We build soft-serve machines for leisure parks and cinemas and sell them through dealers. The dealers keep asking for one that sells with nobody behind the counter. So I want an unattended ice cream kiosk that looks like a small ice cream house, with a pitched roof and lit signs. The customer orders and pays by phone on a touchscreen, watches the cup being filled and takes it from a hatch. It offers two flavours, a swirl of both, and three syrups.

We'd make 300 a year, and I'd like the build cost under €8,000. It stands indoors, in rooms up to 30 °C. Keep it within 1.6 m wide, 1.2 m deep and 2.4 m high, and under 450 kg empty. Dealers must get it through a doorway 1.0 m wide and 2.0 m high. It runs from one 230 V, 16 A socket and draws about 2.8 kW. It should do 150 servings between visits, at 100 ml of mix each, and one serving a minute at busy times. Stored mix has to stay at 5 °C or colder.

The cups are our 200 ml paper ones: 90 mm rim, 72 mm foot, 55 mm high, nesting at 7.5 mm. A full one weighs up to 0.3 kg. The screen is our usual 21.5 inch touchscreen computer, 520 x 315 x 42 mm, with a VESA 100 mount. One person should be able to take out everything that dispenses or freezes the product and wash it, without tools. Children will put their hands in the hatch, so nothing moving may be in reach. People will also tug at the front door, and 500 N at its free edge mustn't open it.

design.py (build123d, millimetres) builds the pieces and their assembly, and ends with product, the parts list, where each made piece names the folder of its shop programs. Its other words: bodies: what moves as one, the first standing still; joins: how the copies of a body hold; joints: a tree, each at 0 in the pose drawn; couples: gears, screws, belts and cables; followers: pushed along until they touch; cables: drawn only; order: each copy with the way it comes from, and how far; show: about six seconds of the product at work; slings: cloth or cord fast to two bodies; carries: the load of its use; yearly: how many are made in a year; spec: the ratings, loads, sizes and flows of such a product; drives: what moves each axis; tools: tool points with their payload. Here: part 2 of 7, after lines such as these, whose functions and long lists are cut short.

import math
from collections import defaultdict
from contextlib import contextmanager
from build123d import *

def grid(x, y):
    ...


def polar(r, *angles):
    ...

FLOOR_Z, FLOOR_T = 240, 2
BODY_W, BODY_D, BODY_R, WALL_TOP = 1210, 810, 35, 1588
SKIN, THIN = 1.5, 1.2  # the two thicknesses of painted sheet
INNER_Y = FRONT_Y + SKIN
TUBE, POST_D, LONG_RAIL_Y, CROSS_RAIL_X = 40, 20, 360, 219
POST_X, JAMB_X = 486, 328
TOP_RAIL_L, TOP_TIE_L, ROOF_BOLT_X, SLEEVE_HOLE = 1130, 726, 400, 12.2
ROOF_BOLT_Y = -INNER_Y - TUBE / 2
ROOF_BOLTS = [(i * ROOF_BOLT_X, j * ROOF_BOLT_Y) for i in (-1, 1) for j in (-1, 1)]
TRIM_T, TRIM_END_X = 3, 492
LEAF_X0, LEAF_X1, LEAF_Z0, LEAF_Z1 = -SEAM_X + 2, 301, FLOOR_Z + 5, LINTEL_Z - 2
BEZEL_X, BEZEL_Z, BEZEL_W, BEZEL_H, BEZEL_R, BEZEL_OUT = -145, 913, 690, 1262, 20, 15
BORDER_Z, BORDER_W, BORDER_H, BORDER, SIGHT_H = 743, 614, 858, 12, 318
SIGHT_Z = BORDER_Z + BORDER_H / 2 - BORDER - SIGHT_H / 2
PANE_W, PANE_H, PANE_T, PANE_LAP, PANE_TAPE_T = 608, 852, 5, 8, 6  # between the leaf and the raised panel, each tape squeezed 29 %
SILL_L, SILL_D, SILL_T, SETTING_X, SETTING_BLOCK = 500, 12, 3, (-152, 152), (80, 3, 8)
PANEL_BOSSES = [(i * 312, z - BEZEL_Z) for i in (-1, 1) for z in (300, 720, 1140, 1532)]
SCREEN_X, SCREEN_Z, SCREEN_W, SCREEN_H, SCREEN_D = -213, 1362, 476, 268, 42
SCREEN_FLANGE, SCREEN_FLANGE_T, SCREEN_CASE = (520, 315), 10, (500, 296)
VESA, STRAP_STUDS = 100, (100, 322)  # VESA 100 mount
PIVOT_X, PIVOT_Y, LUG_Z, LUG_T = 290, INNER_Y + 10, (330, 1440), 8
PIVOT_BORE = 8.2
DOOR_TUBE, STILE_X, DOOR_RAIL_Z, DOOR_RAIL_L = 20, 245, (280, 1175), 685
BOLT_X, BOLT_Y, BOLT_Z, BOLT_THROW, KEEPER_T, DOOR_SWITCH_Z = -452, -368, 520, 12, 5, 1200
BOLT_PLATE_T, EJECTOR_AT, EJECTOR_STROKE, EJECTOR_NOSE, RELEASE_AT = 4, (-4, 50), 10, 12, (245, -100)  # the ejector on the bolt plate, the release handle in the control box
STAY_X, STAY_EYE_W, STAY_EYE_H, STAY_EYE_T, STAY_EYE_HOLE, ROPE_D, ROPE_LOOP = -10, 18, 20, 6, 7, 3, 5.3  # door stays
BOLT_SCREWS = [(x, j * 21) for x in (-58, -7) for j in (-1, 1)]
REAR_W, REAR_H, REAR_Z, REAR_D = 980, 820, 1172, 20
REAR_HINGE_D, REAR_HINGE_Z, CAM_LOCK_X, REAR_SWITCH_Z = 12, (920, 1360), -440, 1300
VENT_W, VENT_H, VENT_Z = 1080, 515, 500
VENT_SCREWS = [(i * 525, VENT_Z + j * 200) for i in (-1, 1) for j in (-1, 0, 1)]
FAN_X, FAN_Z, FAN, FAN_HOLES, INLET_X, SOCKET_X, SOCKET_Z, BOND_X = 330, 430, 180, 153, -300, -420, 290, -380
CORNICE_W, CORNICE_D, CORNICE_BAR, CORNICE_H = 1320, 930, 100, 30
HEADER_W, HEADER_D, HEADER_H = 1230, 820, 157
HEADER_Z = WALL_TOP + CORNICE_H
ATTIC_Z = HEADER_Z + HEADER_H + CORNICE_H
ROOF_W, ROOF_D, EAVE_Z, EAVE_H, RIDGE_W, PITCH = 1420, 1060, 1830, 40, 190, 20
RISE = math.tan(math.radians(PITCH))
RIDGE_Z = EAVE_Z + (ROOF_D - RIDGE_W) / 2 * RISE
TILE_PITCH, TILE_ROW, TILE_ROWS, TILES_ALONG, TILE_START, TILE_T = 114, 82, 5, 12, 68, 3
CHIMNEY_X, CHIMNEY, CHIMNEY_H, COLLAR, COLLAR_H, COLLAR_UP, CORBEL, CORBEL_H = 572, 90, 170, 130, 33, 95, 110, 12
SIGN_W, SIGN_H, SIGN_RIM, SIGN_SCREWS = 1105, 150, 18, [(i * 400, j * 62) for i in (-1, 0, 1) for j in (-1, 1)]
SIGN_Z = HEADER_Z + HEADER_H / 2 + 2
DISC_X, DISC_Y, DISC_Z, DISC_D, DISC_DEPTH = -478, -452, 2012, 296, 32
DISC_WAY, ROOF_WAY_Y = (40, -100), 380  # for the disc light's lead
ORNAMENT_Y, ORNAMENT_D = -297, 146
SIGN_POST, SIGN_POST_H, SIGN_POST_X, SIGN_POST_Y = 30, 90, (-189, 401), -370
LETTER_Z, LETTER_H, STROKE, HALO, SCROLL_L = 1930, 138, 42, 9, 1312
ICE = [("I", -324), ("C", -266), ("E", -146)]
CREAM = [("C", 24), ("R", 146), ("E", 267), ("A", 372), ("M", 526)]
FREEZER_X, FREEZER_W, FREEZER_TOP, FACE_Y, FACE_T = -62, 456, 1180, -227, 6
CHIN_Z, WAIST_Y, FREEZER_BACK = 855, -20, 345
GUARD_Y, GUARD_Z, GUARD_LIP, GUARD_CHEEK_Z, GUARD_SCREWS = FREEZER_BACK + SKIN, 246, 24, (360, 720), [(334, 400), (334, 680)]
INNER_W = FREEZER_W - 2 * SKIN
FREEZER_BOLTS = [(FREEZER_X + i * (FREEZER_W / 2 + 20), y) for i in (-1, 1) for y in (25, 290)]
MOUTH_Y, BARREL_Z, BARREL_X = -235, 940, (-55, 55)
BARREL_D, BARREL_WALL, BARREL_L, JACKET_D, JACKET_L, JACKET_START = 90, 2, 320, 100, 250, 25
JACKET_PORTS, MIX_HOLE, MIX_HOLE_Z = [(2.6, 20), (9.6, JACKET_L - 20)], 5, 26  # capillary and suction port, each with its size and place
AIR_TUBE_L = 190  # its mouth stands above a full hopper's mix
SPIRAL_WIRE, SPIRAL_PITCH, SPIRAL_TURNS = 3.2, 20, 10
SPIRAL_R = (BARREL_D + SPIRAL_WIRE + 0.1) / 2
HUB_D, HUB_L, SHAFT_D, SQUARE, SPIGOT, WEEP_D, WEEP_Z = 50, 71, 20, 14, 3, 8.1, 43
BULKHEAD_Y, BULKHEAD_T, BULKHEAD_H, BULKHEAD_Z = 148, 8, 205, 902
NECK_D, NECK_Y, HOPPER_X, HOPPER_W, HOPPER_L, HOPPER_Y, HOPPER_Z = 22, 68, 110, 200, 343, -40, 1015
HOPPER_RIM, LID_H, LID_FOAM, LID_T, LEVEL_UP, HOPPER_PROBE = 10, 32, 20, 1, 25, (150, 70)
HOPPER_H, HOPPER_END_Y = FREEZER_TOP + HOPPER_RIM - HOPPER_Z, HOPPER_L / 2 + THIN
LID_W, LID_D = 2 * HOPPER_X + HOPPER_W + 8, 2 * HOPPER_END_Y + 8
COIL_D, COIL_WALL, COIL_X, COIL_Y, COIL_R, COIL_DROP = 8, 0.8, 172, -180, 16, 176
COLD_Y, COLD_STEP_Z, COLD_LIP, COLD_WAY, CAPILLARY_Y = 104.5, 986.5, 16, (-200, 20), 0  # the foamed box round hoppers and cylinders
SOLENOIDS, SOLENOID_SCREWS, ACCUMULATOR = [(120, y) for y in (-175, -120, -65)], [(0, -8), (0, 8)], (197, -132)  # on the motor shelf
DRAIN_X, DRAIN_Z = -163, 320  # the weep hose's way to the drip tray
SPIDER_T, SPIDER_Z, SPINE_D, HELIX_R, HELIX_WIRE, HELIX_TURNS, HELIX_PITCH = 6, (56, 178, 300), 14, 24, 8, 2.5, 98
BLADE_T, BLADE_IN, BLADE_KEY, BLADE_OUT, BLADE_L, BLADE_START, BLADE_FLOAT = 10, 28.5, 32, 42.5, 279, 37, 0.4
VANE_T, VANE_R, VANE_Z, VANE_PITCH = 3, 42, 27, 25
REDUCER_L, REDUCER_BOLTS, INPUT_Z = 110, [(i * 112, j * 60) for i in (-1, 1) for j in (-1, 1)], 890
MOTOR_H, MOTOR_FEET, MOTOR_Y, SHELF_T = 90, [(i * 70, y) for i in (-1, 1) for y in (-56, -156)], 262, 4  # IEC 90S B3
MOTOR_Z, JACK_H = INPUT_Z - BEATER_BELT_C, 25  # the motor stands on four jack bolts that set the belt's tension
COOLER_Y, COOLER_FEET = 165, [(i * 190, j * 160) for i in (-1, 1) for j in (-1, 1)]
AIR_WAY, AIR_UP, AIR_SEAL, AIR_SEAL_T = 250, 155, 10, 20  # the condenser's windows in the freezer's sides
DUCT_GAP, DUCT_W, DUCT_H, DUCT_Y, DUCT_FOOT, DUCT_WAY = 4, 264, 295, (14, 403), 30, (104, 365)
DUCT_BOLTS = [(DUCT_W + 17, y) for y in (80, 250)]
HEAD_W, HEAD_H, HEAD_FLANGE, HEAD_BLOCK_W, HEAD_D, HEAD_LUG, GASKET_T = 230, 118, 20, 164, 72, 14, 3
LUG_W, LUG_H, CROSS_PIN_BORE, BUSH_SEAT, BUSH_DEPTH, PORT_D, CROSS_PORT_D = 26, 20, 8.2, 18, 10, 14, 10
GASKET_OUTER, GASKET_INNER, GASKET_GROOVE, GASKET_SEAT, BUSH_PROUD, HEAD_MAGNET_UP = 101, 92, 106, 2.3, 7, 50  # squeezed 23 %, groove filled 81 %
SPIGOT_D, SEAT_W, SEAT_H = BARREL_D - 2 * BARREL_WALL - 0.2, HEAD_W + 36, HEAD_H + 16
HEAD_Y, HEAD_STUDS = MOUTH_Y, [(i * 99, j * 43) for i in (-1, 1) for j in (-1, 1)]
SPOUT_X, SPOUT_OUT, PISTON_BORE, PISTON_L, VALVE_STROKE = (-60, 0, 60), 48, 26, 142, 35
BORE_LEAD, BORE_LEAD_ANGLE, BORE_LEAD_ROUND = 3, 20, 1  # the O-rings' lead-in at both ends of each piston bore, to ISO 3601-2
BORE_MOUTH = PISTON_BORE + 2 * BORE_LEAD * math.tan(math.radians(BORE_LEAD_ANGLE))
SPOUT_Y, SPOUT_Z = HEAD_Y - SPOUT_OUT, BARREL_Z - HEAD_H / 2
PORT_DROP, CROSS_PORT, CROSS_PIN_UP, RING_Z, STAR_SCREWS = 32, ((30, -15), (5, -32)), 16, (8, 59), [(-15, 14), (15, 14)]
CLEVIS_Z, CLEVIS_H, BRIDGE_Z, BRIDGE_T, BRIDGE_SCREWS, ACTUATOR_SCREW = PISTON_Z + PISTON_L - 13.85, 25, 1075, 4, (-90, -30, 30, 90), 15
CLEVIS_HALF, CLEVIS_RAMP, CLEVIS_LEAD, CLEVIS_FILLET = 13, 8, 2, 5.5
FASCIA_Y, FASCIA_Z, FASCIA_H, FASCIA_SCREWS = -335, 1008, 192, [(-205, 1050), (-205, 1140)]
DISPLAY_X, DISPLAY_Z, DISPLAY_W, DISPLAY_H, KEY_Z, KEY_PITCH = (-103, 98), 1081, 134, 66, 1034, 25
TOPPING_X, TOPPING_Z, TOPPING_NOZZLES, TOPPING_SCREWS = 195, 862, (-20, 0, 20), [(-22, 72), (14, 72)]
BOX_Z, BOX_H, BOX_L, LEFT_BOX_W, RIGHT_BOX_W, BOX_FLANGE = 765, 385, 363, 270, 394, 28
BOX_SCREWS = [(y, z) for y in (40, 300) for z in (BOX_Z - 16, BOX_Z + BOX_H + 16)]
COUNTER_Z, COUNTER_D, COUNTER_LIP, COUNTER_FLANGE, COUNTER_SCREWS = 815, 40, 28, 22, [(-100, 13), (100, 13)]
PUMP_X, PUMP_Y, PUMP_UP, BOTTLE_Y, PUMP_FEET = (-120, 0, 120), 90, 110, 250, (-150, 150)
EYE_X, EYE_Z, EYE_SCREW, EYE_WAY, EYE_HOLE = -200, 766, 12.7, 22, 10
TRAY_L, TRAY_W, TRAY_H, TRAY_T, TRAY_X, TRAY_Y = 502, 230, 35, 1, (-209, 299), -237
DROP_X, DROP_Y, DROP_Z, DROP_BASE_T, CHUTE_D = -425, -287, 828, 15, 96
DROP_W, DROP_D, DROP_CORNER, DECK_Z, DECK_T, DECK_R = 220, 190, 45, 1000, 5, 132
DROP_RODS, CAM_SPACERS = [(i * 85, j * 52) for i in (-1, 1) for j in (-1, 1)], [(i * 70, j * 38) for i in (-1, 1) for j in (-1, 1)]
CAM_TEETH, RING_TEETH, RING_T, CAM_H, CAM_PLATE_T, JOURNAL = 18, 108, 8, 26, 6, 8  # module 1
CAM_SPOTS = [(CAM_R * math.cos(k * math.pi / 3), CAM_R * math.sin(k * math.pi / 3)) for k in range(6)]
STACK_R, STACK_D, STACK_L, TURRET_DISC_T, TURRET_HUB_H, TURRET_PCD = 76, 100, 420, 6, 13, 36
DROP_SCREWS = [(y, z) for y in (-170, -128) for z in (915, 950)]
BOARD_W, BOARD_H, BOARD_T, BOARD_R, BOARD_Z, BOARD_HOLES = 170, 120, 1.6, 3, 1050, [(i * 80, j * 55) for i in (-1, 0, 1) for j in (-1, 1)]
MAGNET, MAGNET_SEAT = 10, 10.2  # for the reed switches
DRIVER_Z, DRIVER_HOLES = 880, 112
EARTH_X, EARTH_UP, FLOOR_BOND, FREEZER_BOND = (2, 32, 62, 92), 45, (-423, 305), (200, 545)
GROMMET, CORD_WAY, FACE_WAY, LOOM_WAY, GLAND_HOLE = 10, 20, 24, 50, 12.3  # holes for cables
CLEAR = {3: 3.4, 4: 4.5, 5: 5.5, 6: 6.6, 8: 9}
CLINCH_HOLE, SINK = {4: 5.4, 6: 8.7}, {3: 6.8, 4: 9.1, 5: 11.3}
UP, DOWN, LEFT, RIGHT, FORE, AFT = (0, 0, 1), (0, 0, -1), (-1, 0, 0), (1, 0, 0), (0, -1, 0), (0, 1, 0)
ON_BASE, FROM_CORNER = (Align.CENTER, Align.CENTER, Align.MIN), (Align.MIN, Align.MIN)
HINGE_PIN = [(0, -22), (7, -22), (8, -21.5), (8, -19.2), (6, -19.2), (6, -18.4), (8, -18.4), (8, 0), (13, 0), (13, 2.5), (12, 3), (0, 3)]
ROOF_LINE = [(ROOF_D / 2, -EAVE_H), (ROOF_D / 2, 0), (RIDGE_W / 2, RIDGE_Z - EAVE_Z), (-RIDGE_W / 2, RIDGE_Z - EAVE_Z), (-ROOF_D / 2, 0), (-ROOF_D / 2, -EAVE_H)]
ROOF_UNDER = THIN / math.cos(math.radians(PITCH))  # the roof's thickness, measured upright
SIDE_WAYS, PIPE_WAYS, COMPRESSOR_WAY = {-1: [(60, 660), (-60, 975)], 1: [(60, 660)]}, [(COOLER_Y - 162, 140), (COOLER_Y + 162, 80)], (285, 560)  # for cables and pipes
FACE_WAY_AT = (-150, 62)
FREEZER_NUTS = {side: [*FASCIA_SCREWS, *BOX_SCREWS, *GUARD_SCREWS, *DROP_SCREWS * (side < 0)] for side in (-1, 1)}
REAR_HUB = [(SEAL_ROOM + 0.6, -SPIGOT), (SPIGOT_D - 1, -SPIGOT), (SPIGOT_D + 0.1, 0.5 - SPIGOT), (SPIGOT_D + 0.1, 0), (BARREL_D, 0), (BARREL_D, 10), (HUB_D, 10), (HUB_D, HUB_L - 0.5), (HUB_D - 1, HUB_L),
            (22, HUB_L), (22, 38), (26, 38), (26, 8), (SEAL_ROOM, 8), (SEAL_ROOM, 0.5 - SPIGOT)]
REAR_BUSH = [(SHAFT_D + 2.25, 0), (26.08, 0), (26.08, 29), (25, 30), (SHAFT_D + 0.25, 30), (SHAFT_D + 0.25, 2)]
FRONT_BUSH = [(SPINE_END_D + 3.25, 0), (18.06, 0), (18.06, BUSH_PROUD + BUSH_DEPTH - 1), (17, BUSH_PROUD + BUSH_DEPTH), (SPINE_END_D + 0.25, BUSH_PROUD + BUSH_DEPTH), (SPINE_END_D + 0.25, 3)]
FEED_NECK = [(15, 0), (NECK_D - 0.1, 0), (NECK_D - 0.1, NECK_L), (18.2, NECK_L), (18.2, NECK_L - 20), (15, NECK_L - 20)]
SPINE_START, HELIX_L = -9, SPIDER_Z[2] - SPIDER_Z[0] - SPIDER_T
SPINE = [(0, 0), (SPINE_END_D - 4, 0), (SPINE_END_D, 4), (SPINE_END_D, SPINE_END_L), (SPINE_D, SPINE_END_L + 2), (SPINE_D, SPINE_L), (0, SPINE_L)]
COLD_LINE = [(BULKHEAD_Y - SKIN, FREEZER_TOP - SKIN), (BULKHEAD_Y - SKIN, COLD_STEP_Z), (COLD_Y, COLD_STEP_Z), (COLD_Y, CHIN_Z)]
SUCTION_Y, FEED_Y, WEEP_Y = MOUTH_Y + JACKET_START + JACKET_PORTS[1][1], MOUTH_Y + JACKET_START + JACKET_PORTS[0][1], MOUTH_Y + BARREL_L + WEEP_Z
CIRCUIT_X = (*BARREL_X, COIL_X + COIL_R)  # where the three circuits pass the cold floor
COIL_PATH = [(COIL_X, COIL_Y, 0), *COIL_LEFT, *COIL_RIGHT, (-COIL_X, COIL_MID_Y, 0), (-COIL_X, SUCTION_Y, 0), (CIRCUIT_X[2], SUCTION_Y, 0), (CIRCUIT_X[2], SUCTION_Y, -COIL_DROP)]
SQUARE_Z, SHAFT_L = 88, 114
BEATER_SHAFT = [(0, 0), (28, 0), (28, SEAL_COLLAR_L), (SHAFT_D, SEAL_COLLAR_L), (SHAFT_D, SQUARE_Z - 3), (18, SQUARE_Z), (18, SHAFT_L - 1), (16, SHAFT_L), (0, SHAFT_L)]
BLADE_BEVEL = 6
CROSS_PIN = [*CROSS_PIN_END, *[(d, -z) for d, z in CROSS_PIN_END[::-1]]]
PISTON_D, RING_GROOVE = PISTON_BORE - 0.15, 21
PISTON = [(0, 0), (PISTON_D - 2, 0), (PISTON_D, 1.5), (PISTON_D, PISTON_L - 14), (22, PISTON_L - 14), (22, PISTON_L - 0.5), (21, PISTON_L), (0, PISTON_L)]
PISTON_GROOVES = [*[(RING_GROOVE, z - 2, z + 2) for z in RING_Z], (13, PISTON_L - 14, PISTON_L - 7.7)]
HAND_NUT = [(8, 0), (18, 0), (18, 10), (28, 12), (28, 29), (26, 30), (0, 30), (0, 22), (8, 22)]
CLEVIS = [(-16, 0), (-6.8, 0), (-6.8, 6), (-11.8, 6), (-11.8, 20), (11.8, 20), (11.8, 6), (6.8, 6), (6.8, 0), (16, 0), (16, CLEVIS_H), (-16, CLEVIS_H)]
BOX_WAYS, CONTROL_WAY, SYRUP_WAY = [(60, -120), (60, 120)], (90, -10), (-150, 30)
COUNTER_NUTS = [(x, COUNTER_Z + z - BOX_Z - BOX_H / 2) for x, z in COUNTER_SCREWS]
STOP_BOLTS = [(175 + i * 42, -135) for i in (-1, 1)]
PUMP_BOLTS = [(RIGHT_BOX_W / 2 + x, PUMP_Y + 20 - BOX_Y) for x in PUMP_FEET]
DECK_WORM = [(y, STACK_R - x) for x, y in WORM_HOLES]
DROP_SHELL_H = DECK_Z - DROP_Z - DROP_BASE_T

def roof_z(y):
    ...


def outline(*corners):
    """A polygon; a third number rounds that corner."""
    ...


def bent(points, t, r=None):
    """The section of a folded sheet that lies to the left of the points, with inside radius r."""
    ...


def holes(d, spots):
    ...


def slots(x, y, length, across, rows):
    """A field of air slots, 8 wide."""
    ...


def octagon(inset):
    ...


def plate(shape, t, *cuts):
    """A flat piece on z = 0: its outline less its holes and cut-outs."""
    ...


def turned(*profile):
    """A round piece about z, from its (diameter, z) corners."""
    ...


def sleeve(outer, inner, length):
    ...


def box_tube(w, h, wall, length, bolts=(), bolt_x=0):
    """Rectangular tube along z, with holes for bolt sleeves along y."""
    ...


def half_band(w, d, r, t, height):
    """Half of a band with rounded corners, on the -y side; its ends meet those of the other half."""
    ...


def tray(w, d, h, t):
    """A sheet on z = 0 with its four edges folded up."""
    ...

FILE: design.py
def make_vent_panel():
    """Seen from behind: its x runs against the kiosk's."""
    return plate(RectangleRounded(VENT_W, VENT_H, 6), SKIN, slots(-INLET_X, 0, 80, 4, 20), holes(FAN - 8, [(-FAN_X, FAN_Z - VENT_Z)]),
                 holes(CLEAR[6], [(x, z - VENT_Z) for x, z in VENT_SCREWS]), holes(CLEAR[4], [(x - FAN_X, z + FAN_Z - VENT_Z) for x, z in grid(FAN_HOLES, FAN_HOLES)]),
                 holes(20.5, [(-SOCKET_X, SOCKET_Z - VENT_Z)]), holes(4, [(-BOND_X, SOCKET_Z - VENT_Z)]))


def make_rear_door():
    with BuildPart() as door:
        add(tray(REAR_W, REAR_H, REAR_D, SKIN))
        with BuildSketch():
            with Locations((CAM_LOCK_X, 0)):
                Circle(9.7)
                Rectangle(16.3, 20, mode=Mode.INTERSECT)
            add(slots(0, 300, 80, 5, 4))
        extrude(amount=SKIN, mode=Mode.SUBTRACT)
    return door.part


# ---- Front door ----

def make_door_leaf():
    """Its origin is the middle of the raised panel."""
    with BuildSketch() as openings:
        with Locations((0, SIGHT_Z - BEZEL_Z)):
            Rectangle(BORDER_W - 2 * BORDER, SIGHT_H)
        with Locations((SCREEN_X - BEZEL_X, SCREEN_Z - BEZEL_Z)):
            Rectangle(SCREEN_CASE[0] + 2, SCREEN_CASE[1] + 2)
            add(holes(5, grid(*STRAP_STUDS)))
        add(holes(CLEAR[5], PANEL_BOSSES))
    return plate(Pos(LEAF_X0 - BEZEL_X, LEAF_Z0 - BEZEL_Z) * Rectangle(LEAF_X1 - LEAF_X0, LEAF_Z1 - LEAF_Z0, align=FROM_CORNER), SKIN, openings.sketch)


def make_door_panel():
    """It laps over the pane and the screen's flange, and is screwed on from inside."""
    return plate(RectangleRounded(BEZEL_W, BEZEL_H, BEZEL_R), SKIN, Pos(0, BORDER_Z - BEZEL_Z) * Rectangle(PANE_W - 2 * PANE_LAP, PANE_H - 2 * PANE_LAP),
                 Pos(SCREEN_X - BEZEL_X, SCREEN_Z - BEZEL_Z) * Rectangle(SCREEN_W + 1, SCREEN_H + 1))


def make_panel_boss():
    return sleeve(10, 5, BEZEL_OUT - SKIN)


def make_pane_sill():
    """The pane's weight stands on it, on two setting blocks."""
    return plate(Rectangle(SILL_L, SILL_D, align=(Align.CENTER, Align.MIN)), SILL_T)


def make_door_rim():
    return half_band(BEZEL_W, BEZEL_H, BEZEL_R, SKIN, BEZEL_OUT - SKIN)


def make_door_stile():
    return box_tube(DOOR_TUBE, DOOR_TUBE, 1.5, LEAF_Z1 - LEAF_Z0 - 20)


def make_door_rail():
    return box_tube(DOOR_TUBE, DOOR_TUBE, 1.5, DOOR_RAIL_L)


def make_door_lug():
    """Its origin is the pivot."""
    reach = STILE_X + DOOR_TUBE / 2 - PIVOT_X
    return plate(outline((reach, -10), (9, -10), (9, 9, 8), (reach, 9)), LUG_T, Circle(PIVOT_BORE / 2))


def make_jamb_lug():
    """A gooseneck that reaches the pivot from behind the door's heel."""
    x, y = JAMB_X - PIVOT_X, INNER_Y + POST_D - PIVOT_Y
    return plate(outline((-9, -9, 8.5), (9, -9, 8.5), (9, 20, 3), (x - 16, 20, 3), (x - 16, y), (x + 16, y), (x + 16, 42, 8), (-9, 42, 15)), LUG_T, Circle(PIVOT_BORE / 2))


def make_hinge_pin():
    return turned(*HINGE_PIN)


def make_bolt_plate():
    x, y = EJECTOR_AT
    return plate(outline((-64, -35, 4), (0, -35, 4), (0, y - 16, 2), (x + 13, y - 16, 4), (x + 13, y + 14, 4), (-64, y + 14, 4)), BOLT_PLATE_T, holes(4, BOLT_SCREWS), holes(GLAND_HOLE, [EJECTOR_AT]))


def make_keeper():
    """Its slot lets the door hang 3 mm high or low."""
    reach = BOLT_Y - INNER_Y
    return plate(outline((0, -20), (reach + 14, -16, 8), (reach + 14, 16, 8), (0, 20)), KEEPER_T, Pos(reach, 0) * SlotOverall(16, 11, rotation=90))


def make_stay_eye():
    """Its long foot, on y = 0, spreads the pull."""
    x, r = STAY_EYE_W / 2, STAY_EYE_W / 2 - 0.5
    half = [(30, 0), (30, 5, 2), (x, 5, 2), (x, STAY_EYE_H, r)]
    return plate(outline(*half, *[(-c[0], *c[1:]) for c in half[::-1]]), STAY_EYE_T, holes(STAY_EYE_HOLE, [(0, STAY_EYE_H - x)]))


def make_front_tape():
    return plate(Rectangle(PANE_W, PANE_H), PANE_TAPE_T, Rectangle(PANE_W - 2 * PANE_LAP, PANE_H - 2 * PANE_LAP))


def make_window_border():
    return plate(Rectangle(BORDER_W, BORDER_H), TRIM_T, Rectangle(BORDER_W - 2 * BORDER, BORDER_H - 2 * BORDER))


def make_screen_strap():
    """A hat section that carries the screen's VESA 100 face."""
    foot, knee, deep = STRAP_STUDS[1] / 2 + 11, SCREEN_CASE[1] / 2 + 2, SCREEN_D - BEZEL_OUT - SKIN
    with BuildPart() as strap:
        with BuildSketch(Plane.YZ):
            add(bent([(-foot, 0), (-knee, 0), (-knee, deep), (knee, deep), (knee, 0), (foot, 0)], SKIN))
        extrude(amount=65, both=True)
        extrude(holes(CLEAR[4], grid(VESA, VESA)) + holes(CLEAR[5], grid(*STRAP_STUDS)), amount=2 * deep, mode=Mode.SUBTRACT)
    return strap.part


# ---- Cornices, header, roof and signs ----

def cornice_bar(length, bolts=()):
    """Mitred at both ends; its long edge is on +x."""
    with BuildPart() as bar:
        add(box_tube(CORNICE_BAR, CORNICE_H, THIN, length, bolts, ROOF_BOLT_Y - (CORNICE_D - CORNICE_BAR) / 2))
        with BuildSketch(Plane.XZ):
            Polygon((CORNICE_BAR / 2, 0), (CORNICE_BAR / 2, length), (-CORNICE_BAR / 2, length - CORNICE_BAR), (-CORNICE_BAR / 2, CORNICE_BAR), align=None)
        extrude(amount=CORNICE_H, both=True, mode=Mode.INTERSECT)
    return bar.part


def make_long_cornice():
    return cornice_bar(CORNICE_W, (-ROOF_BOLT_X, ROOF_BOLT_X))


def make_short_cornice():
    return cornice_bar(CORNICE_D)


def make_rear_band():
    return half_band(HEADER_W, HEADER_D, BODY_R, THIN, HEADER_H - 2 * SKIN)


def make_front_band():
    with BuildPart() as band:
        add(make_rear_band())
        with BuildSketch(Plane.XZ.offset(HEADER_D / 2)):
            with Locations((0, SIGN_Z - HEADER_Z - SKIN)):
                add(holes(4, SIGN_SCREWS))
                Circle(GROMMET / 2)
        extrude(amount=2 * THIN, both=True, mode=Mode.SUBTRACT)
    return band.part


def make_header_frame():
    return plate(RectangleRounded(HEADER_W, HEADER_D, BODY_R), SKIN, RectangleRounded(HEADER_W - 160, HEADER_D - 130, 30), holes(CLEAR[6], ROOF_BOLTS))


def make_sign_case():
    return plate(RectangleRounded(SIGN_W, SIGN_H, 50), 20, RectangleRounded(SIGN_W - 2 * SIGN_RIM - 16, SIGN_H - 2 * SIGN_RIM - 16, 28), holes(2.8, SIGN_SCREWS))


def make_sign_face():
    return plate(RectangleRounded(SIGN_W - 2 * SIGN_RIM, SIGN_H - 2 * SIGN_RIM, 36), 8)


def make_ornament_disc():
    return plate(Circle(ORNAMENT_D / 2), 20)


def make_ornament_ring():
    return plate(Circle(ORNAMENT_D / 2 - 12), TRIM_T, Circle(ORNAMENT_D / 2 - 38))


def make_roof_half():
    """The roof is folded in two lengths"""
    with BuildPart() as roof:
        with BuildSketch(Plane.YZ):
            add(bent(ROOF_LINE, THIN))
        extrude(amount=ROOF_W / 2 - SKIN)
        with Locations(Pos(-DISC_X - DISC_WAY[0], ROOF_WAY_Y, roof_z(ROOF_WAY_Y) - EAVE_Z) * Rot(-PITCH, 0, 0)):
            Cylinder(GLAND_HOLE / 2, 4 * THIN, mode=Mode.SUBTRACT)
    return roof.part


def make_verge():
    return plate(outline(*ROOF_LINE, (-ROOF_D / 2 + 12, -EAVE_H), *[(y * 0.92, z - 44) for y, z in ROOF_LINE[3:1:-1]], (ROOF_D / 2 - 12, -EAVE_H)), SKIN)


def make_gable():
    y, low, top = HEADER_D / 2, roof_z(HEADER_D / 2) - ROOF_UNDER - ATTIC_Z, RIDGE_Z - THIN - ATTIC_Z
    knee = y - (top - low) / RISE
    return plate(outline((-y, 0), (y, 0), (y, low), (knee, top, THIN), (-knee, top, THIN), (-y, low)), SKIN)


def make_eave_board():
    """It closes the attic under the eave, and its flange takes the roof bolts."""
    with BuildPart() as board:
        with BuildSketch(Plane.YZ):
            add(bent([(0, roof_z(HEADER_D / 2) - ROOF_UNDER - ATTIC_Z), (0, 0), (45, 0)], SKIN))
        extrude(amount=HEADER_W / 2 - SKIN, both=True)
        extrude(holes(CLINCH_HOLE[6], [(i * ROOF_BOLT_X, HEADER_D / 2 - ROOF_BOLT_Y) for i in (-1, 1)]), amount=SKIN, mode=Mode.SUBTRACT)
    return board.part


def make_tile():
    """A fish scale: its shoulders clear the two tiles of the row above."""
    r = TILE_PITCH / 2 - 1
    with BuildPart() as tile:
        with BuildSketch():
            Circle(r)
            Rectangle(2 * r, TILE_ROW - 22, align=(Align.CENTER, Align.MIN))
            with Locations((-TILE_PITCH / 2, TILE_ROW), (TILE_PITCH / 2, TILE_ROW)):
                Circle(r + 2, mode=Mode.SUBTRACT)
        extrude(amount=TILE_T)
    return tile.part


def make_chimney():
    return box_tube(CHIMNEY, CHIMNEY, 2, CHIMNEY_H)


def make_chimney_collar():
    return box_tube(COLLAR, COLLAR, 2, COLLAR_H)


def make_collar_plate():
    return plate(RectangleRounded(COLLAR, COLLAR, 4), SKIN, RectangleRounded(CHIMNEY + 0.1, CHIMNEY + 0.1, 4))


def make_chimney_corbel():
    return plate(RectangleRounded(CORBEL, CORBEL, 4), CORBEL_H, RectangleRounded(CHIMNEY + 0.4, CHIMNEY + 0.4, 4))


def make_chimney_cap():
    return plate(RectangleRounded(CHIMNEY, CHIMNEY, 4), SKIN, Circle(4))


def make_sign_post():
    with BuildPart() as post:
        add(Pos(0, 0, -10) * box_tube(SIGN_POST, SIGN_POST, 1.5, SIGN_POST_H + 10))
        split(bisect_by=Plane.XY.rotated((PITCH, 0, 0)))
    return post.part


def make_scroll_rail():
    """The wavy rail behind the disc and the letters; its origin is under the letters' base line."""
    x0, x1, wave = -SCROLL_L / 2, SCROLL_L / 2, 58
    count = round((x1 - x0) / wave)
    crest = [(x0 + (x1 - x0) * k / (2 * count), 72 - 12 * (k % 2 == 0), 22) for k in range(1, 2 * count)]
    with BuildPart() as rail:
        with BuildSketch():
            add(outline((x0, 4), (x1, 4), (x1, 60), *crest[::-1], (x0, 60)))
            add(outline((x0 + 10, 22), (x1 - 10, 22), (x1 - 10, 53), *[(x, y - 10, r) for x, y, r in crest[::-1]], (x0 + 10, 53)), mode=Mode.SUBTRACT)
            with Locations((0, 36)), GridLocations(2 * wave, 0, count // 2, 1):
                Circle(19)
                Circle(11, mode=Mode.SUBTRACT)
        extrude(amount=3)
    return rail.part


def letter(name, grow=0):
    """A fat, round capital with its lower left corner at the origin."""
    r, top, mid = STROKE / 2, LETTER_H - STROKE / 2, LETTER_H / 2
    lines = {"I": [[(r, r), (r, top)]],
             "C": [[(88, r), (mid, r)], [(88, top), (mid, top)]],
             "E": [[(74, r), (r, r), (r, top), (74, top)], [(r, mid), (62, mid)]],
             "R": [[(r, r), (r, top), (56, top)], [(r, 59), (56, 59), (88, r)]],
             "A": [[(r, r), (70, top), (119, r)], [(38, 34), (102, 34)]],
             "M": [[(r, r), (r + 5, top), (73, 46), (120, top), (125, r)]]}[name]
    bows = {"C": [((mid, top), (r, mid), (mid, r))], "R": [((56, top), (85, 88), (56, 59))]}.get(name, [])
    with BuildSketch() as shape:
        for a, b in [(Vector(p), Vector(q)) for line in lines for p, q in zip(line, line[1:])]:
            SlotCenterPoint((a + b) / 2, b, STROKE + 2 * grow)
        for a, b, c in bows:
            reach = (a[1] - c[1]) / 2
            with BuildSketch(mode=Mode.ADD):
                with Locations((a[0], b[1])):
                    Circle(reach + r + grow)
                    if reach > r + grow:
                        Circle(reach - r - grow, mode=Mode.SUBTRACT)
                    Rectangle(LETTER_H, 2 * LETTER_H, align=(Align.MIN if b[0] < a[0] else Align.MAX, Align.CENTER), mode=Mode.SUBTRACT)
    return shape.sketch


def make_letter_i():
    return plate(letter("I"), 12)


def make_letter_c():
    return plate(letter("C"), 12)


def make_letter_e():
    return plate(letter("E"), 12)


def make_letter_r():
    return plate(letter("R"), 12)


def make_letter_a():
    return plate(letter("A"), 12)


def make_letter_m():
    return plate(letter("M"), 12)


def backing(word):
    with BuildPart() as part:
        with BuildSketch() as halo:
            for name, x in word:
                with Locations((x, 0)):
                    add(letter(name, HALO))
            with Locations((word[0][1] + STROKE / 2, 12)):
                Rectangle(word[-1][1] - word[0][1], LETTER_H / 2, align=FROM_CORNER)
            add(Face(halo.face().outer_wire()))
        extrude(amount=8)
    return part.part


def make_ice_backing():
    return backing(ICE)


def make_cream_backing():
    return backing(CREAM)


def make_disc_back():
    return plate(Circle(DISC_D / 2), THIN, holes(GROMMET, [DISC_WAY]))


def make_disc_rim():
    return sleeve(DISC_D, DISC_D - 2 * THIN, DISC_DEPTH)


def make_disc_ring():
    return plate(Circle(DISC_D / 2), 5, Circle(DISC_D / 2 - 19))


def make_disc_face():
    return plate(Circle(DISC_D / 2 - 3), TRIM_T)


# ---- Freezer ----

def freezer_side(side):
    """Its outer face is x = 0, its foot turns outward; side is 1 for the right one."""
    with BuildPart() as panel:
        with BuildSketch(Plane.XZ):
            add(bent([(side * 38, 0), (-side * SKIN, 0), (-side * SKIN, FREEZER_TOP - SKIN - FLOOR_Z)][::-side], SKIN))
        extrude(amount=-FACE_Y)
        extrude(panel.faces().sort_by(Axis.Y)[-1], amount=FREEZER_BACK)
        with BuildSketch(Plane.YZ):
            with Locations((FACE_Y, 0)):
                Rectangle(WAIST_Y - FACE_Y, CHIN_Z - FLOOR_Z, align=FROM_CORNER)
        extrude(amount=50, both=True, mode=Mode.SUBTRACT)
        with BuildSketch(Plane.YZ):
            with Locations((COOLER_Y, AIR_UP)):
                RectangleRounded(AIR_WAY, AIR_WAY, 10)
            add(holes(CLINCH_HOLE[4], [(y, z - FLOOR_Z) for y, z in FREEZER_NUTS[side]]))
            add(holes(LOOM_WAY, [(y, z - FLOOR_Z) for y, z in SIDE_WAYS[side]]))
            if side > 0:
                add(holes(CORD_WAY, [*PIPE_WAYS, (COMPRESSOR_WAY[0], COMPRESSOR_WAY[1] - FLOOR_Z)]))
            else:
                add(holes(4, [(FREEZER_BOND[0], FREEZER_BOND[1] - FLOOR_Z)]))
        extrude(amount=2 * SKIN, both=True, mode=Mode.SUBTRACT)
        extrude(holes(CLEAR[6], [(x - FREEZER_X - side * FREEZER_W / 2, y) for x, y in FREEZER_BOLTS if (x - FREEZER_X) * side > 0]), amount=SKIN, mode=Mode.SUBTRACT)
    return panel.part


def make_freezer_left():
    return freezer_side(-1)


def make_freezer_right():
    return freezer_side(1)


def make_freezer_front():
    with BuildPart() as front:
        with BuildSketch(Plane.YZ):
            add(bent([(WAIST_Y, 0), (WAIST_Y, CHIN_Z - FLOOR_Z), (FACE_Y + FACE_T, CHIN_Z - FLOOR_Z)][::-1], SKIN))
        extrude(amount=INNER_W / 2, both=True)
        with BuildSketch(Plane.XZ.offset(-WAIST_Y)):
            add(holes(CLEAR[3], [(EYE_X, EYE_Z - FLOOR_Z + j * EYE_SCREW) for j in (-1, 1)]))
            add(holes(GROMMET, [(EYE_X + EYE_WAY, EYE_Z - FLOOR_Z)]))
            add(holes(CORD_WAY, [(DRAIN_X, DRAIN_Z - FLOOR_Z)]))
        extrude(amount=2 * SKIN, both=True, mode=Mode.SUBTRACT)
    return front.part


def make_freezer_back():
    """It guards belt and fan, and makes the cooling air pass from side to side. Its inner face is y = 0, its lower edge z = 0."""
    x, top = FREEZER_W / 2, FREEZER_TOP - GUARD_Z
    with BuildPart() as back:
        with BuildSketch(Plane.XY.offset(GUARD_CHEEK_Z[0] - GUARD_Z)):
            add(bent([(-x, -GUARD_LIP), (-x, 0), (x, 0), (x, -GUARD_LIP)], THIN))
        extrude(amount=GUARD_CHEEK_Z[1] - GUARD_CHEEK_Z[0])
        with BuildSketch(Plane.YZ):
            add(bent([(-GUARD_LIP, top), (0, top), (0, 0)], THIN))
        extrude(amount=x - THIN, both=True)
        extrude(Plane.XZ * slots(0, MOTOR_Z - GUARD_Z, 80, 4, 5), amount=-THIN, mode=Mode.SUBTRACT)
        extrude(Plane.YZ * holes(CLEAR[4], [(y - GUARD_Y, z - GUARD_Z) for y, z in GUARD_SCREWS]), amount=x + THIN, both=True, mode=Mode.SUBTRACT)
    return back.part


def make_condenser_seal():
    """It closes the gap between the freezer's side and the coil, so that the fan draws only fresh air."""
    return plate(Rectangle(AIR_WAY + 2 * AIR_SEAL, AIR_WAY + 2 * AIR_SEAL), AIR_SEAL_T, RectangleRounded(AIR_WAY, AIR_WAY, 10))


def make_exhaust_duct():
    """It leads the condenser's air from the freezer's right side, which is x = 0, to the fan in the vent panel."""
    with BuildPart() as duct:
        with BuildSketch(Plane.XZ.offset(-DUCT_Y[1])):
            add(bent([(DUCT_GAP, DUCT_H), (DUCT_W, DUCT_H), (DUCT_W, 0), (DUCT_W + DUCT_FOOT, 0)], SKIN))
        extrude(amount=DUCT_Y[1] - DUCT_Y[0])
        extrude(holes(CLEAR[6], DUCT_BOLTS) + holes(GROMMET, [DUCT_WAY]), amount=DUCT_H + SKIN, mode=Mode.SUBTRACT)
    return duct.part


def make_duct_front():
    """Its notch passes over the freezer's foot and bolts."""
    x, z = DUCT_W + SKIN, DUCT_H + SKIN
    return plate(outline((DUCT_GAP, 9), (40, 9, 2), (40, 0), (x, 0), (x, z, 2 * SKIN), (DUCT_GAP, z)), SKIN)


def make_duct_cheek():
    """It closes the gap between the freezer's back and the vent panel."""
    return plate(Rectangle(DUCT_Y[1] - GUARD_Y - 2, DUCT_H, align=(Align.MAX, Align.MIN)), SKIN)


def make_freezer_face():
    """Its origin lies between the cylinders."""
    with BuildSketch() as blank:
        with Locations((-INNER_W / 2, CHIN_Z - BARREL_Z)):
            Rectangle(INNER_W, FREEZER_TOP - SKIN - CHIN_Z, align=FROM_CORNER)
    return plate(blank.sketch, FACE_T, holes(BARREL_D + 0.3, [(x, 0) for x in BARREL_X]), holes(CLEAR[8], HEAD_STUDS), holes(6, [(x, BRIDGE_Z + 35 - BARREL_Z) for x in BRIDGE_SCREWS]),
                 holes(4, [(TOPPING_X + x, TOPPING_Z + z - BARREL_Z) for x, z in TOPPING_SCREWS]), holes(FACE_WAY, [FACE_WAY_AT]))


def make_rating_plate():
    return plate(RectangleRounded(44, 24, 2), 2)


def make_head_seat():
    """It is faced after welding, in one cut with the cylinders' mouths."""
    return plate(RectangleRounded(SEAT_W, SEAT_H, 20), FACE_Y - MOUTH_Y, holes(BARREL_D + 0.3, [(x, 0) for x in BARREL_X]), holes(8, HEAD_STUDS))


def make_cylinder():
    """1.86 litres, honed; its mouth is on z = 0 and the mix comes in from -y."""
    with BuildPart() as barrel:
        add(sleeve(BARREL_D, BARREL_D - 2 * BARREL_WALL, BARREL_L))
        extrude(Plane.XZ * holes(NECK_D, [(0, NECK_Y - MOUTH_Y)]), amount=BARREL_D, mode=Mode.SUBTRACT)
    return barrel.part


def make_jacket():
    """The evaporator: refrigerant boils between it and the cylinder, on its way along the spiral from the front port to the rear one."""
    with BuildPart() as jacket:
        add(sleeve(JACKET_D, JACKET_D - 3, JACKET_L))
        for d, z in JACKET_PORTS:
            extrude(Plane.XZ * holes(d, [(0, z)]), amount=-JACKET_D, mode=Mode.SUBTRACT)
    return jacket.part


def make_jacket_spiral():
    """It turns the gap under the jacket into one passage of 59 mm2, ten times round the cylinder."""
    with BuildPart() as spiral:
        with BuildLine() as path:
            Helix(SPIRAL_PITCH, SPIRAL_PITCH * SPIRAL_TURNS, SPIRAL_R)
        with BuildSketch(Plane(path.line @ 0, z_dir=path.line % 0)):
            Circle(SPIRAL_WIRE / 2)
        sweep(is_frenet=True)
    return spiral.part


def make_jacket_ring():
    return plate(Circle(JACKET_D / 2 + 3), 2, Circle(BARREL_D / 2 + 0.15))

def make_rear_hub():
    """Its spigot centres it in the cylinder; what passes the seal leaves by the weep hole, before it reaches the reducer."""
    with BuildPart() as hub:
        add(turned(*REAR_HUB))
        extrude(Plane.XZ * holes(WEEP_D, [(0, WEEP_Z)]), amount=-HUB_D, mode=Mode.SUBTRACT)
    return hub.part


def make_weep_spout():
    return sleeve(8, 5, 45)


def make_rear_bush():
    """It is pressed home against the hub's shoulder."""
    return turned(*REAR_BUSH)


def make_front_bush():
    """Its mouth picks up the spine's cone as the head goes on."""
    return turned(*FRONT_BUSH)


def make_bulkhead():
    return plate(Rectangle(INNER_W, BULKHEAD_H), BULKHEAD_T, holes(HUB_D + 0.3, [(x, BARREL_Z - BULKHEAD_Z) for x in BARREL_X]), holes(8, REDUCER_BOLTS), holes(70, [(-175, 0), (175, 0)]))


def make_motor_shelf():
    """A channel between the freezer's sides; its top is z = 0 under the motor's shaft shoulder."""
    with BuildPart() as shelf:
        with BuildSketch(Plane.YZ):
            add(bent([(0, -30), (0, 0), (-215, 0), (-215, -30)], SHELF_T))
        extrude(amount=INNER_W / 2, both=True)
        extrude(holes(CLEAR[8], [*MOTOR_FEET, ACCUMULATOR]), amount=-SHELF_T, dir=UP, mode=Mode.SUBTRACT)
        extrude(holes(CLEAR[4], [(x + u, y + v) for x, y in SOLENOIDS for u, v in SOLENOID_SCREWS]), amount=-SHELF_T, dir=UP, mode=Mode.SUBTRACT)
    return shelf.part


def hopper_section():
    return bent([(-HOPPER_W / 2, HOPPER_H), (-HOPPER_W / 2, 0), (HOPPER_W / 2, 0), (HOPPER_W / 2, HOPPER_H)], THIN, 20)


def hopper(side):
    """An 11 litre trough with its outlet over the cylinder."""
    with BuildPart() as trough:
        with BuildSketch(Plane.XZ):
            add(hopper_section())
        extrude(amount=HOPPER_L / 2, both=True)
        extrude(holes(NECK_D + 0.2, [(side * (BARREL_X[1] - HOPPER_X), NECK_Y - HOPPER_Y)]), amount=THIN, mode=Mode.SUBTRACT)
    return trough.part


def make_left_hopper():
    return hopper(-1)


def make_right_hopper():
    return hopper(1)


def hopper_outline():
    return outline((-HOPPER_W / 2, HOPPER_H), (-HOPPER_W / 2, 0, 20 + THIN), (HOPPER_W / 2, 0, 20 + THIN), (HOPPER_W / 2, HOPPER_H))


def make_hopper_end():
    return plate(hopper_outline(), THIN)


def make_hopper_back():
    """Its level probe falls dry with 1.3 litres left over the feed hole."""
    return plate(hopper_outline(), THIN, holes(GLAND_HOLE, [(0, LEVEL_UP)]))


def make_hopper_coil():
    """The hoppers' own evaporator, soldered under both floors and up their outer walls, since warm mix rises; z = 0 is the middle of the passes under the floors."""
    with BuildPart() as coil:
        with BuildLine() as path:
            FilletPolyline(*COIL_PATH, radius=COIL_R)
        with BuildSketch(Plane((COIL_X, COIL_Y, 0), z_dir=LEFT)):
            Circle(COIL_D / 2)
            Circle(COIL_D / 2 - COIL_WALL, mode=Mode.SUBTRACT)
        sweep(path=path.wire())
    return coil.part


def make_cold_wall():
    """The back of the foamed box; it steps forward round the hubs, so that their weep holes lie outside."""
    with BuildPart() as wall:
        with BuildSketch(Plane.YZ):
            add(bent([*COLD_LINE, (COLD_Y + COLD_LIP, CHIN_Z)], SKIN))
        extrude(amount=INNER_W / 2, both=True)
        with BuildSketch(Plane.XZ):
            add(holes(HUB_D + 0.3, [(x, BARREL_Z) for x in BARREL_X]))
            add(holes(GROMMET, [(i * HOPPER_X, HOPPER_Z + LEVEL_UP) for i in (-1, 1)]))
            add(holes(CORD_WAY, [(0, FREEZER_TOP - 30)]))  # the foam goes in here
        extrude(amount=-BULKHEAD_Y, mode=Mode.SUBTRACT)
    return wall.part


def make_cold_floor():
    """It parts the foamed box from the motor's room."""
    with BuildPart() as floor:
        with BuildSketch(Plane.YZ):
            add(bent([(COLD_Y + COLD_LIP, 0), (WAIST_Y + SKIN, 0), (WAIST_Y + SKIN, -COLD_LIP)], SKIN))
        extrude(amount=INNER_W / 2 - 0.5, both=True)
        with BuildSketch():
            add(holes(CORD_WAY, [COLD_WAY]))
            add(holes(11, [(x, SUCTION_Y) for x in CIRCUIT_X]))
            add(holes(4, [(x, CAPILLARY_Y) for x in CIRCUIT_X]))
        extrude(amount=-SKIN, mode=Mode.SUBTRACT)
    return floor.part


def make_feed_neck():
    return turned(*FEED_NECK)


def make_aeration_tube():
    """Mix runs in by the side hole and draws air down the tube."""
    with BuildPart() as tube:
        add(sleeve(18, 15, AIR_TUBE_L))
        extrude(Plane.XZ * holes(MIX_HOLE, [(0, MIX_HOLE_Z)]), amount=10, mode=Mode.SUBTRACT)
    return tube.part


def make_freezer_top():
    with BuildSketch() as mouths:
        with Locations((-HOPPER_X, HOPPER_Y), (HOPPER_X, HOPPER_Y)):
            Rectangle(HOPPER_W + 0.2, 2 * HOPPER_END_Y + 0.2)
    return plate(Pos(-FREEZER_W / 2, FACE_Y) * Rectangle(FREEZER_W, FREEZER_BACK - FACE_Y, align=FROM_CORNER), SKIN, mouths.sketch)


def make_hopper_lid():
    """Its skirt goes round the hoppers' rims."""
    return tray(LID_W, LID_D, LID_H, LID_T)


def make_lid_foam():
    return plate(Rectangle(LID_W - 6, LID_D - 6), LID_FOAM)


def make_lid_liner():
    return plate(RectangleRounded(LID_W - 3, LID_D - 3, 2), LID_T)


def make_spider():
    """A cross bar of the beater; the scraper blades float in its forks."""
    with BuildSketch() as forks:
        with Locations(*[(i * (BLADE_KEY - BLADE_FLOAT + 10), 0) for i in (-1, 1)]):
            Rectangle(20, BLADE_T + 0.3)
    return plate(RectangleRounded(79, 22, 2), SPIDER_T, forks.sketch, Circle(SPINE_D / 2 + 0.1))


def make_beater_spine():
    return turned(*SPINE)


def make_pusher_vane():
    """Two of them, pitched against each other, fill the bore and press the product through the head's ports."""
    tip = VANE_R / math.cos(math.radians(VANE_PITCH)) - VANE_T / 2
    with BuildPart() as vane:
        with BuildSketch():
            with BuildLine():
                ThreePointArc((0.5, -tip), (VANE_R, 0), (0.5, tip))
                Line((0.5, tip), (0.5, -tip))
            make_face()
            SlotOverall(SPINE_D + VANE_T, SPINE_D + 0.1, rotation=90, mode=Mode.SUBTRACT)
        extrude(amount=VANE_T)
    return vane.part


def make_beater_helix():
    """Its ends are cut flat, to be welded on the cross bars; z = 0 is its middle."""
    with BuildPart() as auger:
        with BuildLine() as path:
            Helix(HELIX_PITCH, HELIX_PITCH * HELIX_TURNS, HELIX_R, center=(0, 0, -HELIX_PITCH * HELIX_TURNS / 2))
        with BuildSketch(Plane(path.line @ 0, z_dir=path.line % 0)):
            Circle(HELIX_WIRE / 2)
        sweep(is_frenet=True)
        Box(BARREL_D, BARREL_D, HELIX_L, mode=Mode.INTERSECT)
    return auger.part


def make_beater_shaft():
    with BuildPart() as shaft:
        add(turned(*BEATER_SHAFT))
        with BuildSketch(Plane.XY.offset(SQUARE_Z)):
            Circle(SHAFT_D)
            Rectangle(SQUARE, SQUARE, mode=Mode.SUBTRACT)
        extrude(amount=SHAFT_L, mode=Mode.SUBTRACT)
    return shaft.part


def make_scraper_blade():
    """x runs along the cylinder from its mouth, y out from its axis; the notches key it to the cross bars. Its top face leads, and the bevel relieves the edge."""
    with BuildPart() as blade:
        with BuildSketch():
            with Locations((BLADE_START, BLADE_IN)):
                Rectangle(BLADE_L, BLADE_OUT - BLADE_IN, align=FROM_CORNER)
            with Locations(*[(z + SPIDER_T / 2, BLADE_IN) for z in SPIDER_Z]):
                Rectangle(SPIDER_T + 0.3, 2 * (BLADE_KEY - BLADE_IN), mode=Mode.SUBTRACT)
        extrude(amount=BLADE_T)
        chamfer(blade.edges().group_by(Axis.Y)[-1].sort_by(Axis.Z)[0], BLADE_BEVEL)
    return blade.part


def make_head_gasket():
    return plate(Circle(GASKET_OUTER / 2), GASKET_T, Circle(GASKET_INNER / 2))


def cross_port(side):
    """The slanted way from a cylinder to the middle bore: its mouth, direction and length."""
    (x0, y0), (x1, y1) = CROSS_PORT
    way = Vector(side * (x1 - x0), y1 - y0, SPOUT_OUT)
    return Vector(side * x0, y0, 0), way.normalized(), way.length


def make_head():
    """The clear dispensing head: its back is z = 0, its pistons run along y, and a spigot centres it in each cylinder."""
    with BuildPart() as head:
        with BuildSketch():
            RectangleRounded(HEAD_W, HEAD_H, 8)
        extrude(amount=HEAD_FLANGE)
        extrude(holes(SPIGOT_D, [(x, 0) for x in BARREL_X]), amount=-SPIGOT)
        chamfer(head.edges().group_by(Axis.Z)[0], 1)
        Box(HEAD_BLOCK_W, HEAD_H, HEAD_D, align=ON_BASE)
        with Locations(*[(x, CROSS_PIN_UP, HEAD_D) for x in SPOUT_X]):
            Box(LUG_W, LUG_H, HEAD_LUG, align=ON_BASE)
        extrude(Plane.YZ * holes(CROSS_PIN_BORE, [(CROSS_PIN_UP, HEAD_D + HEAD_LUG / 2)]), amount=HEAD_W, both=True, mode=Mode.SUBTRACT)
        extrude(Plane.XZ * holes(PISTON_BORE, [(x, SPOUT_OUT) for x in SPOUT_X]), amount=HEAD_H, both=True, mode=Mode.SUBTRACT)
        with Locations(*[Plane((x, j * HEAD_H / 2, SPOUT_OUT), z_dir=(0, -j, 0)) for x in SPOUT_X for j in (-1, 1)]):
            Cone(BORE_MOUTH / 2, PISTON_BORE / 2, BORE_LEAD, align=ON_BASE, mode=Mode.SUBTRACT)
        fillet(head.faces(Select.LAST).filter_by(GeomType.CONE).edges().filter_by(GeomType.CIRCLE), BORE_LEAD_ROUND)
        extrude(Plane.XZ.offset(HEAD_H / 2) * holes(4, [(x + u, SPOUT_OUT + v) for x in SPOUT_X for u, v in STAR_SCREWS]), amount=14, dir=AFT, mode=Mode.SUBTRACT)
        extrude(holes(CLEAR[8], HEAD_STUDS), amount=HEAD_FLANGE, mode=Mode.SUBTRACT)
        extrude(holes(BUSH_SEAT, [(x, 0) for x in BARREL_X]), amount=BUSH_DEPTH, both=True, mode=Mode.SUBTRACT)
        extrude(holes(MAGNET_SEAT, [(0, HEAD_MAGNET_UP)]), amount=MAGNET, mode=Mode.SUBTRACT)
        with BuildSketch():
            with Locations(*[(x, 0) for x in BARREL_X]):
                Circle(GASKET_GROOVE / 2)
                Circle(GASKET_INNER / 2 - 0.1, mode=Mode.SUBTRACT)
        extrude(amount=GASKET_SEAT, mode=Mode.SUBTRACT)
        extrude(holes(PORT_D, [(x, -PORT_DROP) for x in SPOUT_X[::2]]), amount=SPOUT_OUT, both=True, mode=Mode.SUBTRACT)
        for mouth, way, length in map(cross_port, (-1, 1)):
            with Locations(Plane(mouth - way * 10, z_dir=way)):
                Cylinder(CROSS_PORT_D / 2, length + 10, align=ON_BASE, mode=Mode.SUBTRACT)
    return head.part


def make_cross_pin():
    """It slides through the head's lugs, and a hand screw in each tapped end keeps it."""
    return turned(*CROSS_PIN)


def make_piston():
    with BuildPart() as piston:
        add(turned(*PISTON))
        for d, low, high in PISTON_GROOVES:
            add(Pos(0, 0, low) * sleeve(2 * PISTON_D, d, high - low), mode=Mode.SUBTRACT)
    return piston.part


def make_star_plate():
    """The nozzle under a piston."""
    star = [polar(r, 30 * k)[0] + (0.8,) for k, r in enumerate((12, 5.5) * 6)]
    return plate(Pos(0, 2) * RectangleRounded(44, 38, 6), 3, outline(*star), holes(CLEAR[4], STAR_SCREWS))


def make_hand_nut():
    """Its rim has a straight knurl, DIN 82 RAA 1, so that wet fingers can squeeze the gaskets"""
    return turned(*HAND_NUT)


def clevis_side():
    """Seen along x, with y across and z up: the lips run out in ramps."""
    lip = CLEVIS[2][1]
    return [(0, -CLEVIS_HALF), (CLEVIS_H, -CLEVIS_HALF), (CLEVIS_H, CLEVIS_HALF - CLEVIS_FILLET), (lip, CLEVIS_HALF - CLEVIS_FILLET, CLEVIS_FILLET), (lip, CLEVIS_HALF + 0.5),
            (lip - CLEVIS_LEAD, CLEVIS_HALF + CLEVIS_RAMP), (CLEVIS_LEAD, CLEVIS_HALF + CLEVIS_RAMP), (0, CLEVIS_HALF + 0.5)]


def make_valve_clevis():
    """The piston's neck slides into its slot from the front; the ramps pick up one that is 2 mm high or low."""
    with BuildPart() as clevis:
        with BuildSketch():
            add(outline(*CLEVIS))
        extrude(amount=CLEVIS_HALF + CLEVIS_RAMP, both=True)
        extrude(Plane.YZ * outline(*clevis_side()), amount=CLEVIS_H, both=True, mode=Mode.INTERSECT)
        extrude(Plane.XZ * holes(CLEAR[5], [(0, 0)]), amount=-CLEVIS_H, mode=Mode.SUBTRACT)
    return clevis.part


def make_valve_bridge():
    """Its origin is the bottom edge on the freezer's face."""
    y = SPOUT_Y - FACE_Y
    with BuildPart() as bridge:
        with BuildSketch(Plane.YZ):
            add(bent([(y - 24, 0), (0, 0), (0, 52)], BRIDGE_T))
        extrude(amount=105, both=True)
        extrude(holes(14, [(x, y) for x in SPOUT_X]) + holes(CLEAR[4], [(x, y + j * ACTUATOR_SCREW) for x in SPOUT_X for j in (-1, 1)]), amount=BRIDGE_T, mode=Mode.SUBTRACT)
        extrude(Plane.XZ * holes(CLEAR[6], [(x, 35) for x in BRIDGE_SCREWS]), amount=BRIDGE_T, mode=Mode.SUBTRACT)
    return bridge.part


def make_fascia():
    """Its front is y = 0 and its lower edge z = 0; its cheeks lie on the freezer's sides."""
    x, cheek, top = FREEZER_W / 2 + THIN, FASCIA_SCREWS[0][0] + 12 - FASCIA_Y, FACE_Y - FASCIA_Y
    with BuildPart() as fascia:
        with BuildSketch():
            add(bent([(-x, cheek), (-x, 0), (x, 0), (x, cheek)], THIN))
        extrude(amount=FASCIA_H - 2 * THIN)
        with BuildSketch(Plane.YZ):
            add(bent([(top, FASCIA_H), (0, FASCIA_H), (0, 0)], THIN))
        extrude(amount=x - 2 * THIN, both=True)
        with BuildSketch(Plane.XZ):
            with Locations(*[(u, DISPLAY_Z - FASCIA_Z) for u in DISPLAY_X]):
                Rectangle(DISPLAY_W - 12, DISPLAY_H - 12)
        extrude(amount=-THIN, mode=Mode.SUBTRACT)
        extrude(Plane.YZ * holes(CLEAR[4], [(y - FASCIA_Y, z - FASCIA_Z) for y, z in FASCIA_SCREWS]), amount=x, both=True, mode=Mode.SUBTRACT)
    return fascia.part


def make_display_bezel():
    return plate(RectangleRounded(DISPLAY_W, DISPLAY_H, 5), 2, Rectangle(DISPLAY_W - 12, DISPLAY_H - 12))


def make_topping_block():
    """An open cup that carries three syrup nozzles; its back lies on y = 0."""
    y = SPOUT_Y - FACE_Y
    with BuildPart() as block:
        with BuildSketch():
            with Locations((0, -40)):
                RectangleRounded(66, 80, 4)
        extrude(amount=48)
        with BuildSketch(Plane.XY.offset(42)):
            with Locations((2, -43)):
                RectangleRounded(76, 86, 4)
        extrude(amount=6)
        with Locations((-3, -2.5, 48)):
            Box(54, 5, 34, align=ON_BASE)
        with BuildSketch(Plane.XY.offset(10)):
            with Locations((0, -41)):
                RectangleRounded(60, 72, 2)
        extrude(amount=38, mode=Mode.SUBTRACT)
        extrude(holes(8.1, [(x, y) for x in TOPPING_NOZZLES]), amount=10, mode=Mode.SUBTRACT)
        extrude(Plane.XZ * holes(CLEAR[4], TOPPING_SCREWS), amount=5, mode=Mode.SUBTRACT)
    return block.part


def make_topping_nozzle():
    return sleeve(8, 5, 50)


def box_line(w):
    return [(THIN, -BOX_FLANGE), (THIN, 0), (w, 0), (w, BOX_H), (THIN, BOX_H), (THIN, BOX_H + BOX_FLANGE)]


def side_box(line, *cuts):
    """A cabinet on the freezer's side, which is x = 0; it is open to the rear."""
    with BuildPart() as box:
        with BuildSketch(Plane.XZ):
            add(bent(line, THIN))
        extrude(amount=BOX_L / 2, both=True)
        reach = (BOX_SCREWS[-1][0] - BOX_SCREWS[0][0]) / 2
        extrude(Plane.YZ * holes(CLEAR[4], [(j * reach, z - BOX_Z) for j in (-1, 1) for _, z in BOX_SCREWS[:2]]), amount=THIN, mode=Mode.SUBTRACT)
        for cut in cuts:
            extrude(cut, amount=THIN, mode=Mode.SUBTRACT)
    return box.part


def make_control_box():
    return side_box(box_line(LEFT_BOX_W), holes(CLINCH_HOLE[4], STOP_BOLTS), holes(LOOM_WAY, BOX_WAYS), holes(GLAND_HOLE, [RELEASE_AT]))


def make_syrup_floor():
    return side_box([*box_line(RIGHT_BOX_W)[:3], (RIGHT_BOX_W, BOX_FLANGE)], holes(CLINCH_HOLE[4], PUMP_BOLTS), holes(LOOM_WAY, BOX_WAYS[:1]))


def make_syrup_cover():
    """Too deep to fold in one with its floor"""
    return side_box([(RIGHT_BOX_W, BOX_FLANGE), *box_line(RIGHT_BOX_W)[3:]])


def make_control_front():
    middle = BOX_Z + BOX_H / 2
    return plate(RectangleRounded(LEFT_BOX_W, BOX_H, 2 * THIN), SKIN, holes(4.2, [(x, z + BOARD_Z - middle) for x, z in BOARD_HOLES]),
                 holes(4, [(i * DRIVER_HOLES / 2, DRIVER_Z - middle) for i in (-1, 1)]), holes(LOOM_WAY, [CONTROL_WAY]), holes(CLINCH_HOLE[4], COUNTER_NUTS))


def make_syrup_front():
    return plate(RectangleRounded(RIGHT_BOX_W, BOX_H, 2 * THIN), SKIN, holes(LOOM_WAY, [SYRUP_WAY]), holes(CLINCH_HOLE[4], COUNTER_NUTS))


def counter(length):
    """A white ledge that stands out along z; its origin is the middle of its top face, on the cabinet's front."""
    with BuildPart() as strip:
        with BuildSketch(Plane.YZ):
            add(bent([(-COUNTER_LIP, COUNTER_D), (0, COUNTER_D), (0, SKIN), (COUNTER_FLANGE, SKIN)][::-1], SKIN))
        extrude(amount=length / 2, both=True)
        extrude(holes(CLEAR[4], COUNTER_SCREWS), amount=SKIN, mode=Mode.SUBTRACT)
    return strip.part


def make_left_counter():
    return counter(LEFT_BOX_W - 8)


def make_right_counter():
    return counter(RIGHT_BOX_W - 8)


def make_pump_bracket():
    with BuildPart() as bracket:
        with BuildSketch(Plane.YZ):
            add(bent([(0, PUMP_UP + 40), (0, 0), (35, 0)], 2))
        extrude(amount=170, both=True)
        with BuildSketch(Plane.XZ):
            add(holes(30, [(x, PUMP_UP) for x in PUMP_X]))
            add(holes(CLEAR[3], [(x + i * 24, PUMP_UP) for x in PUMP_X for i in (-1, 1)]))
        extrude(amount=-2, mode=Mode.SUBTRACT)
        extrude(holes(CLEAR[4], [(x, 20) for x in PUMP_FEET]), amount=2, mode=Mode.SUBTRACT)
    return bracket.part


def make_drip_tray():
    """A trough of 3.9 litres, whose ends are welded in tight."""
    with BuildPart() as trough:
        with BuildSketch(Plane.YZ):
            add(bent([(-TRAY_W / 2, TRAY_H), (-TRAY_W / 2, 0), (TRAY_W / 2, 0), (TRAY_W / 2, TRAY_H)], TRAY_T))
        extrude(amount=TRAY_L / 2, both=True)
    return trough.part


def make_tray_end():
    return plate(outline((-TRAY_W / 2, TRAY_H), (-TRAY_W / 2, 0, 2 * TRAY_T), (TRAY_W / 2, 0, 2 * TRAY_T), (TRAY_W / 2, TRAY_H)), TRAY_T)


# ---- Cup dropper ----

def make_dropper_deck():
    """Its origin is the drop hole's middle."""
    edge = FREEZER_X - FREEZER_W / 2 - DROP_X
    with BuildPart() as deck:
        with BuildSketch():
            with Locations((0, STACK_R)):
                Circle(DECK_R)
            add(outline(*[(*c, 5) for c in octagon(0)]))
            add(outline((0, 100), (edge, 100), (edge, 180), (0, 180)))
            Circle(CHUTE_D / 2, mode=Mode.SUBTRACT)
            add(holes(14, [(0, STACK_R)]), mode=Mode.SUBTRACT)
        extrude(amount=DECK_T)
        for size, spots in ((4, DECK_WORM), (5, DROP_RODS)):
            with Locations(*[(x, y, DECK_T) for x, y in spots]):
                CounterSinkHole(CLEAR[size] / 2, SINK[size] / 2, counter_sink_angle=90)
    return deck.part


def make_dropper_bracket():
    return plate(outline((-185, -100, 6), (-109, -100, 6), (-109, 0), (-185, 0)), 4, holes(CLEAR[4], [(y, z - DECK_Z) for y, z in DROP_SCREWS]))


def make_dropper_shell():
    with BuildPart() as shell:
        with BuildSketch():
            add(bent(octagon(0)[::-1][1:-1], THIN, 4))
        extrude(amount=DROP_SHELL_H)
    return shell.part


def make_dropper_base():
    return plate(outline(*[(*c, 6) for c in octagon(0)]), DROP_BASE_T, Circle(CHUTE_D / 2), holes(JOURNAL, CAM_SPOTS), holes(CLEAR[5], DROP_RODS), holes(4, CAM_SPACERS))
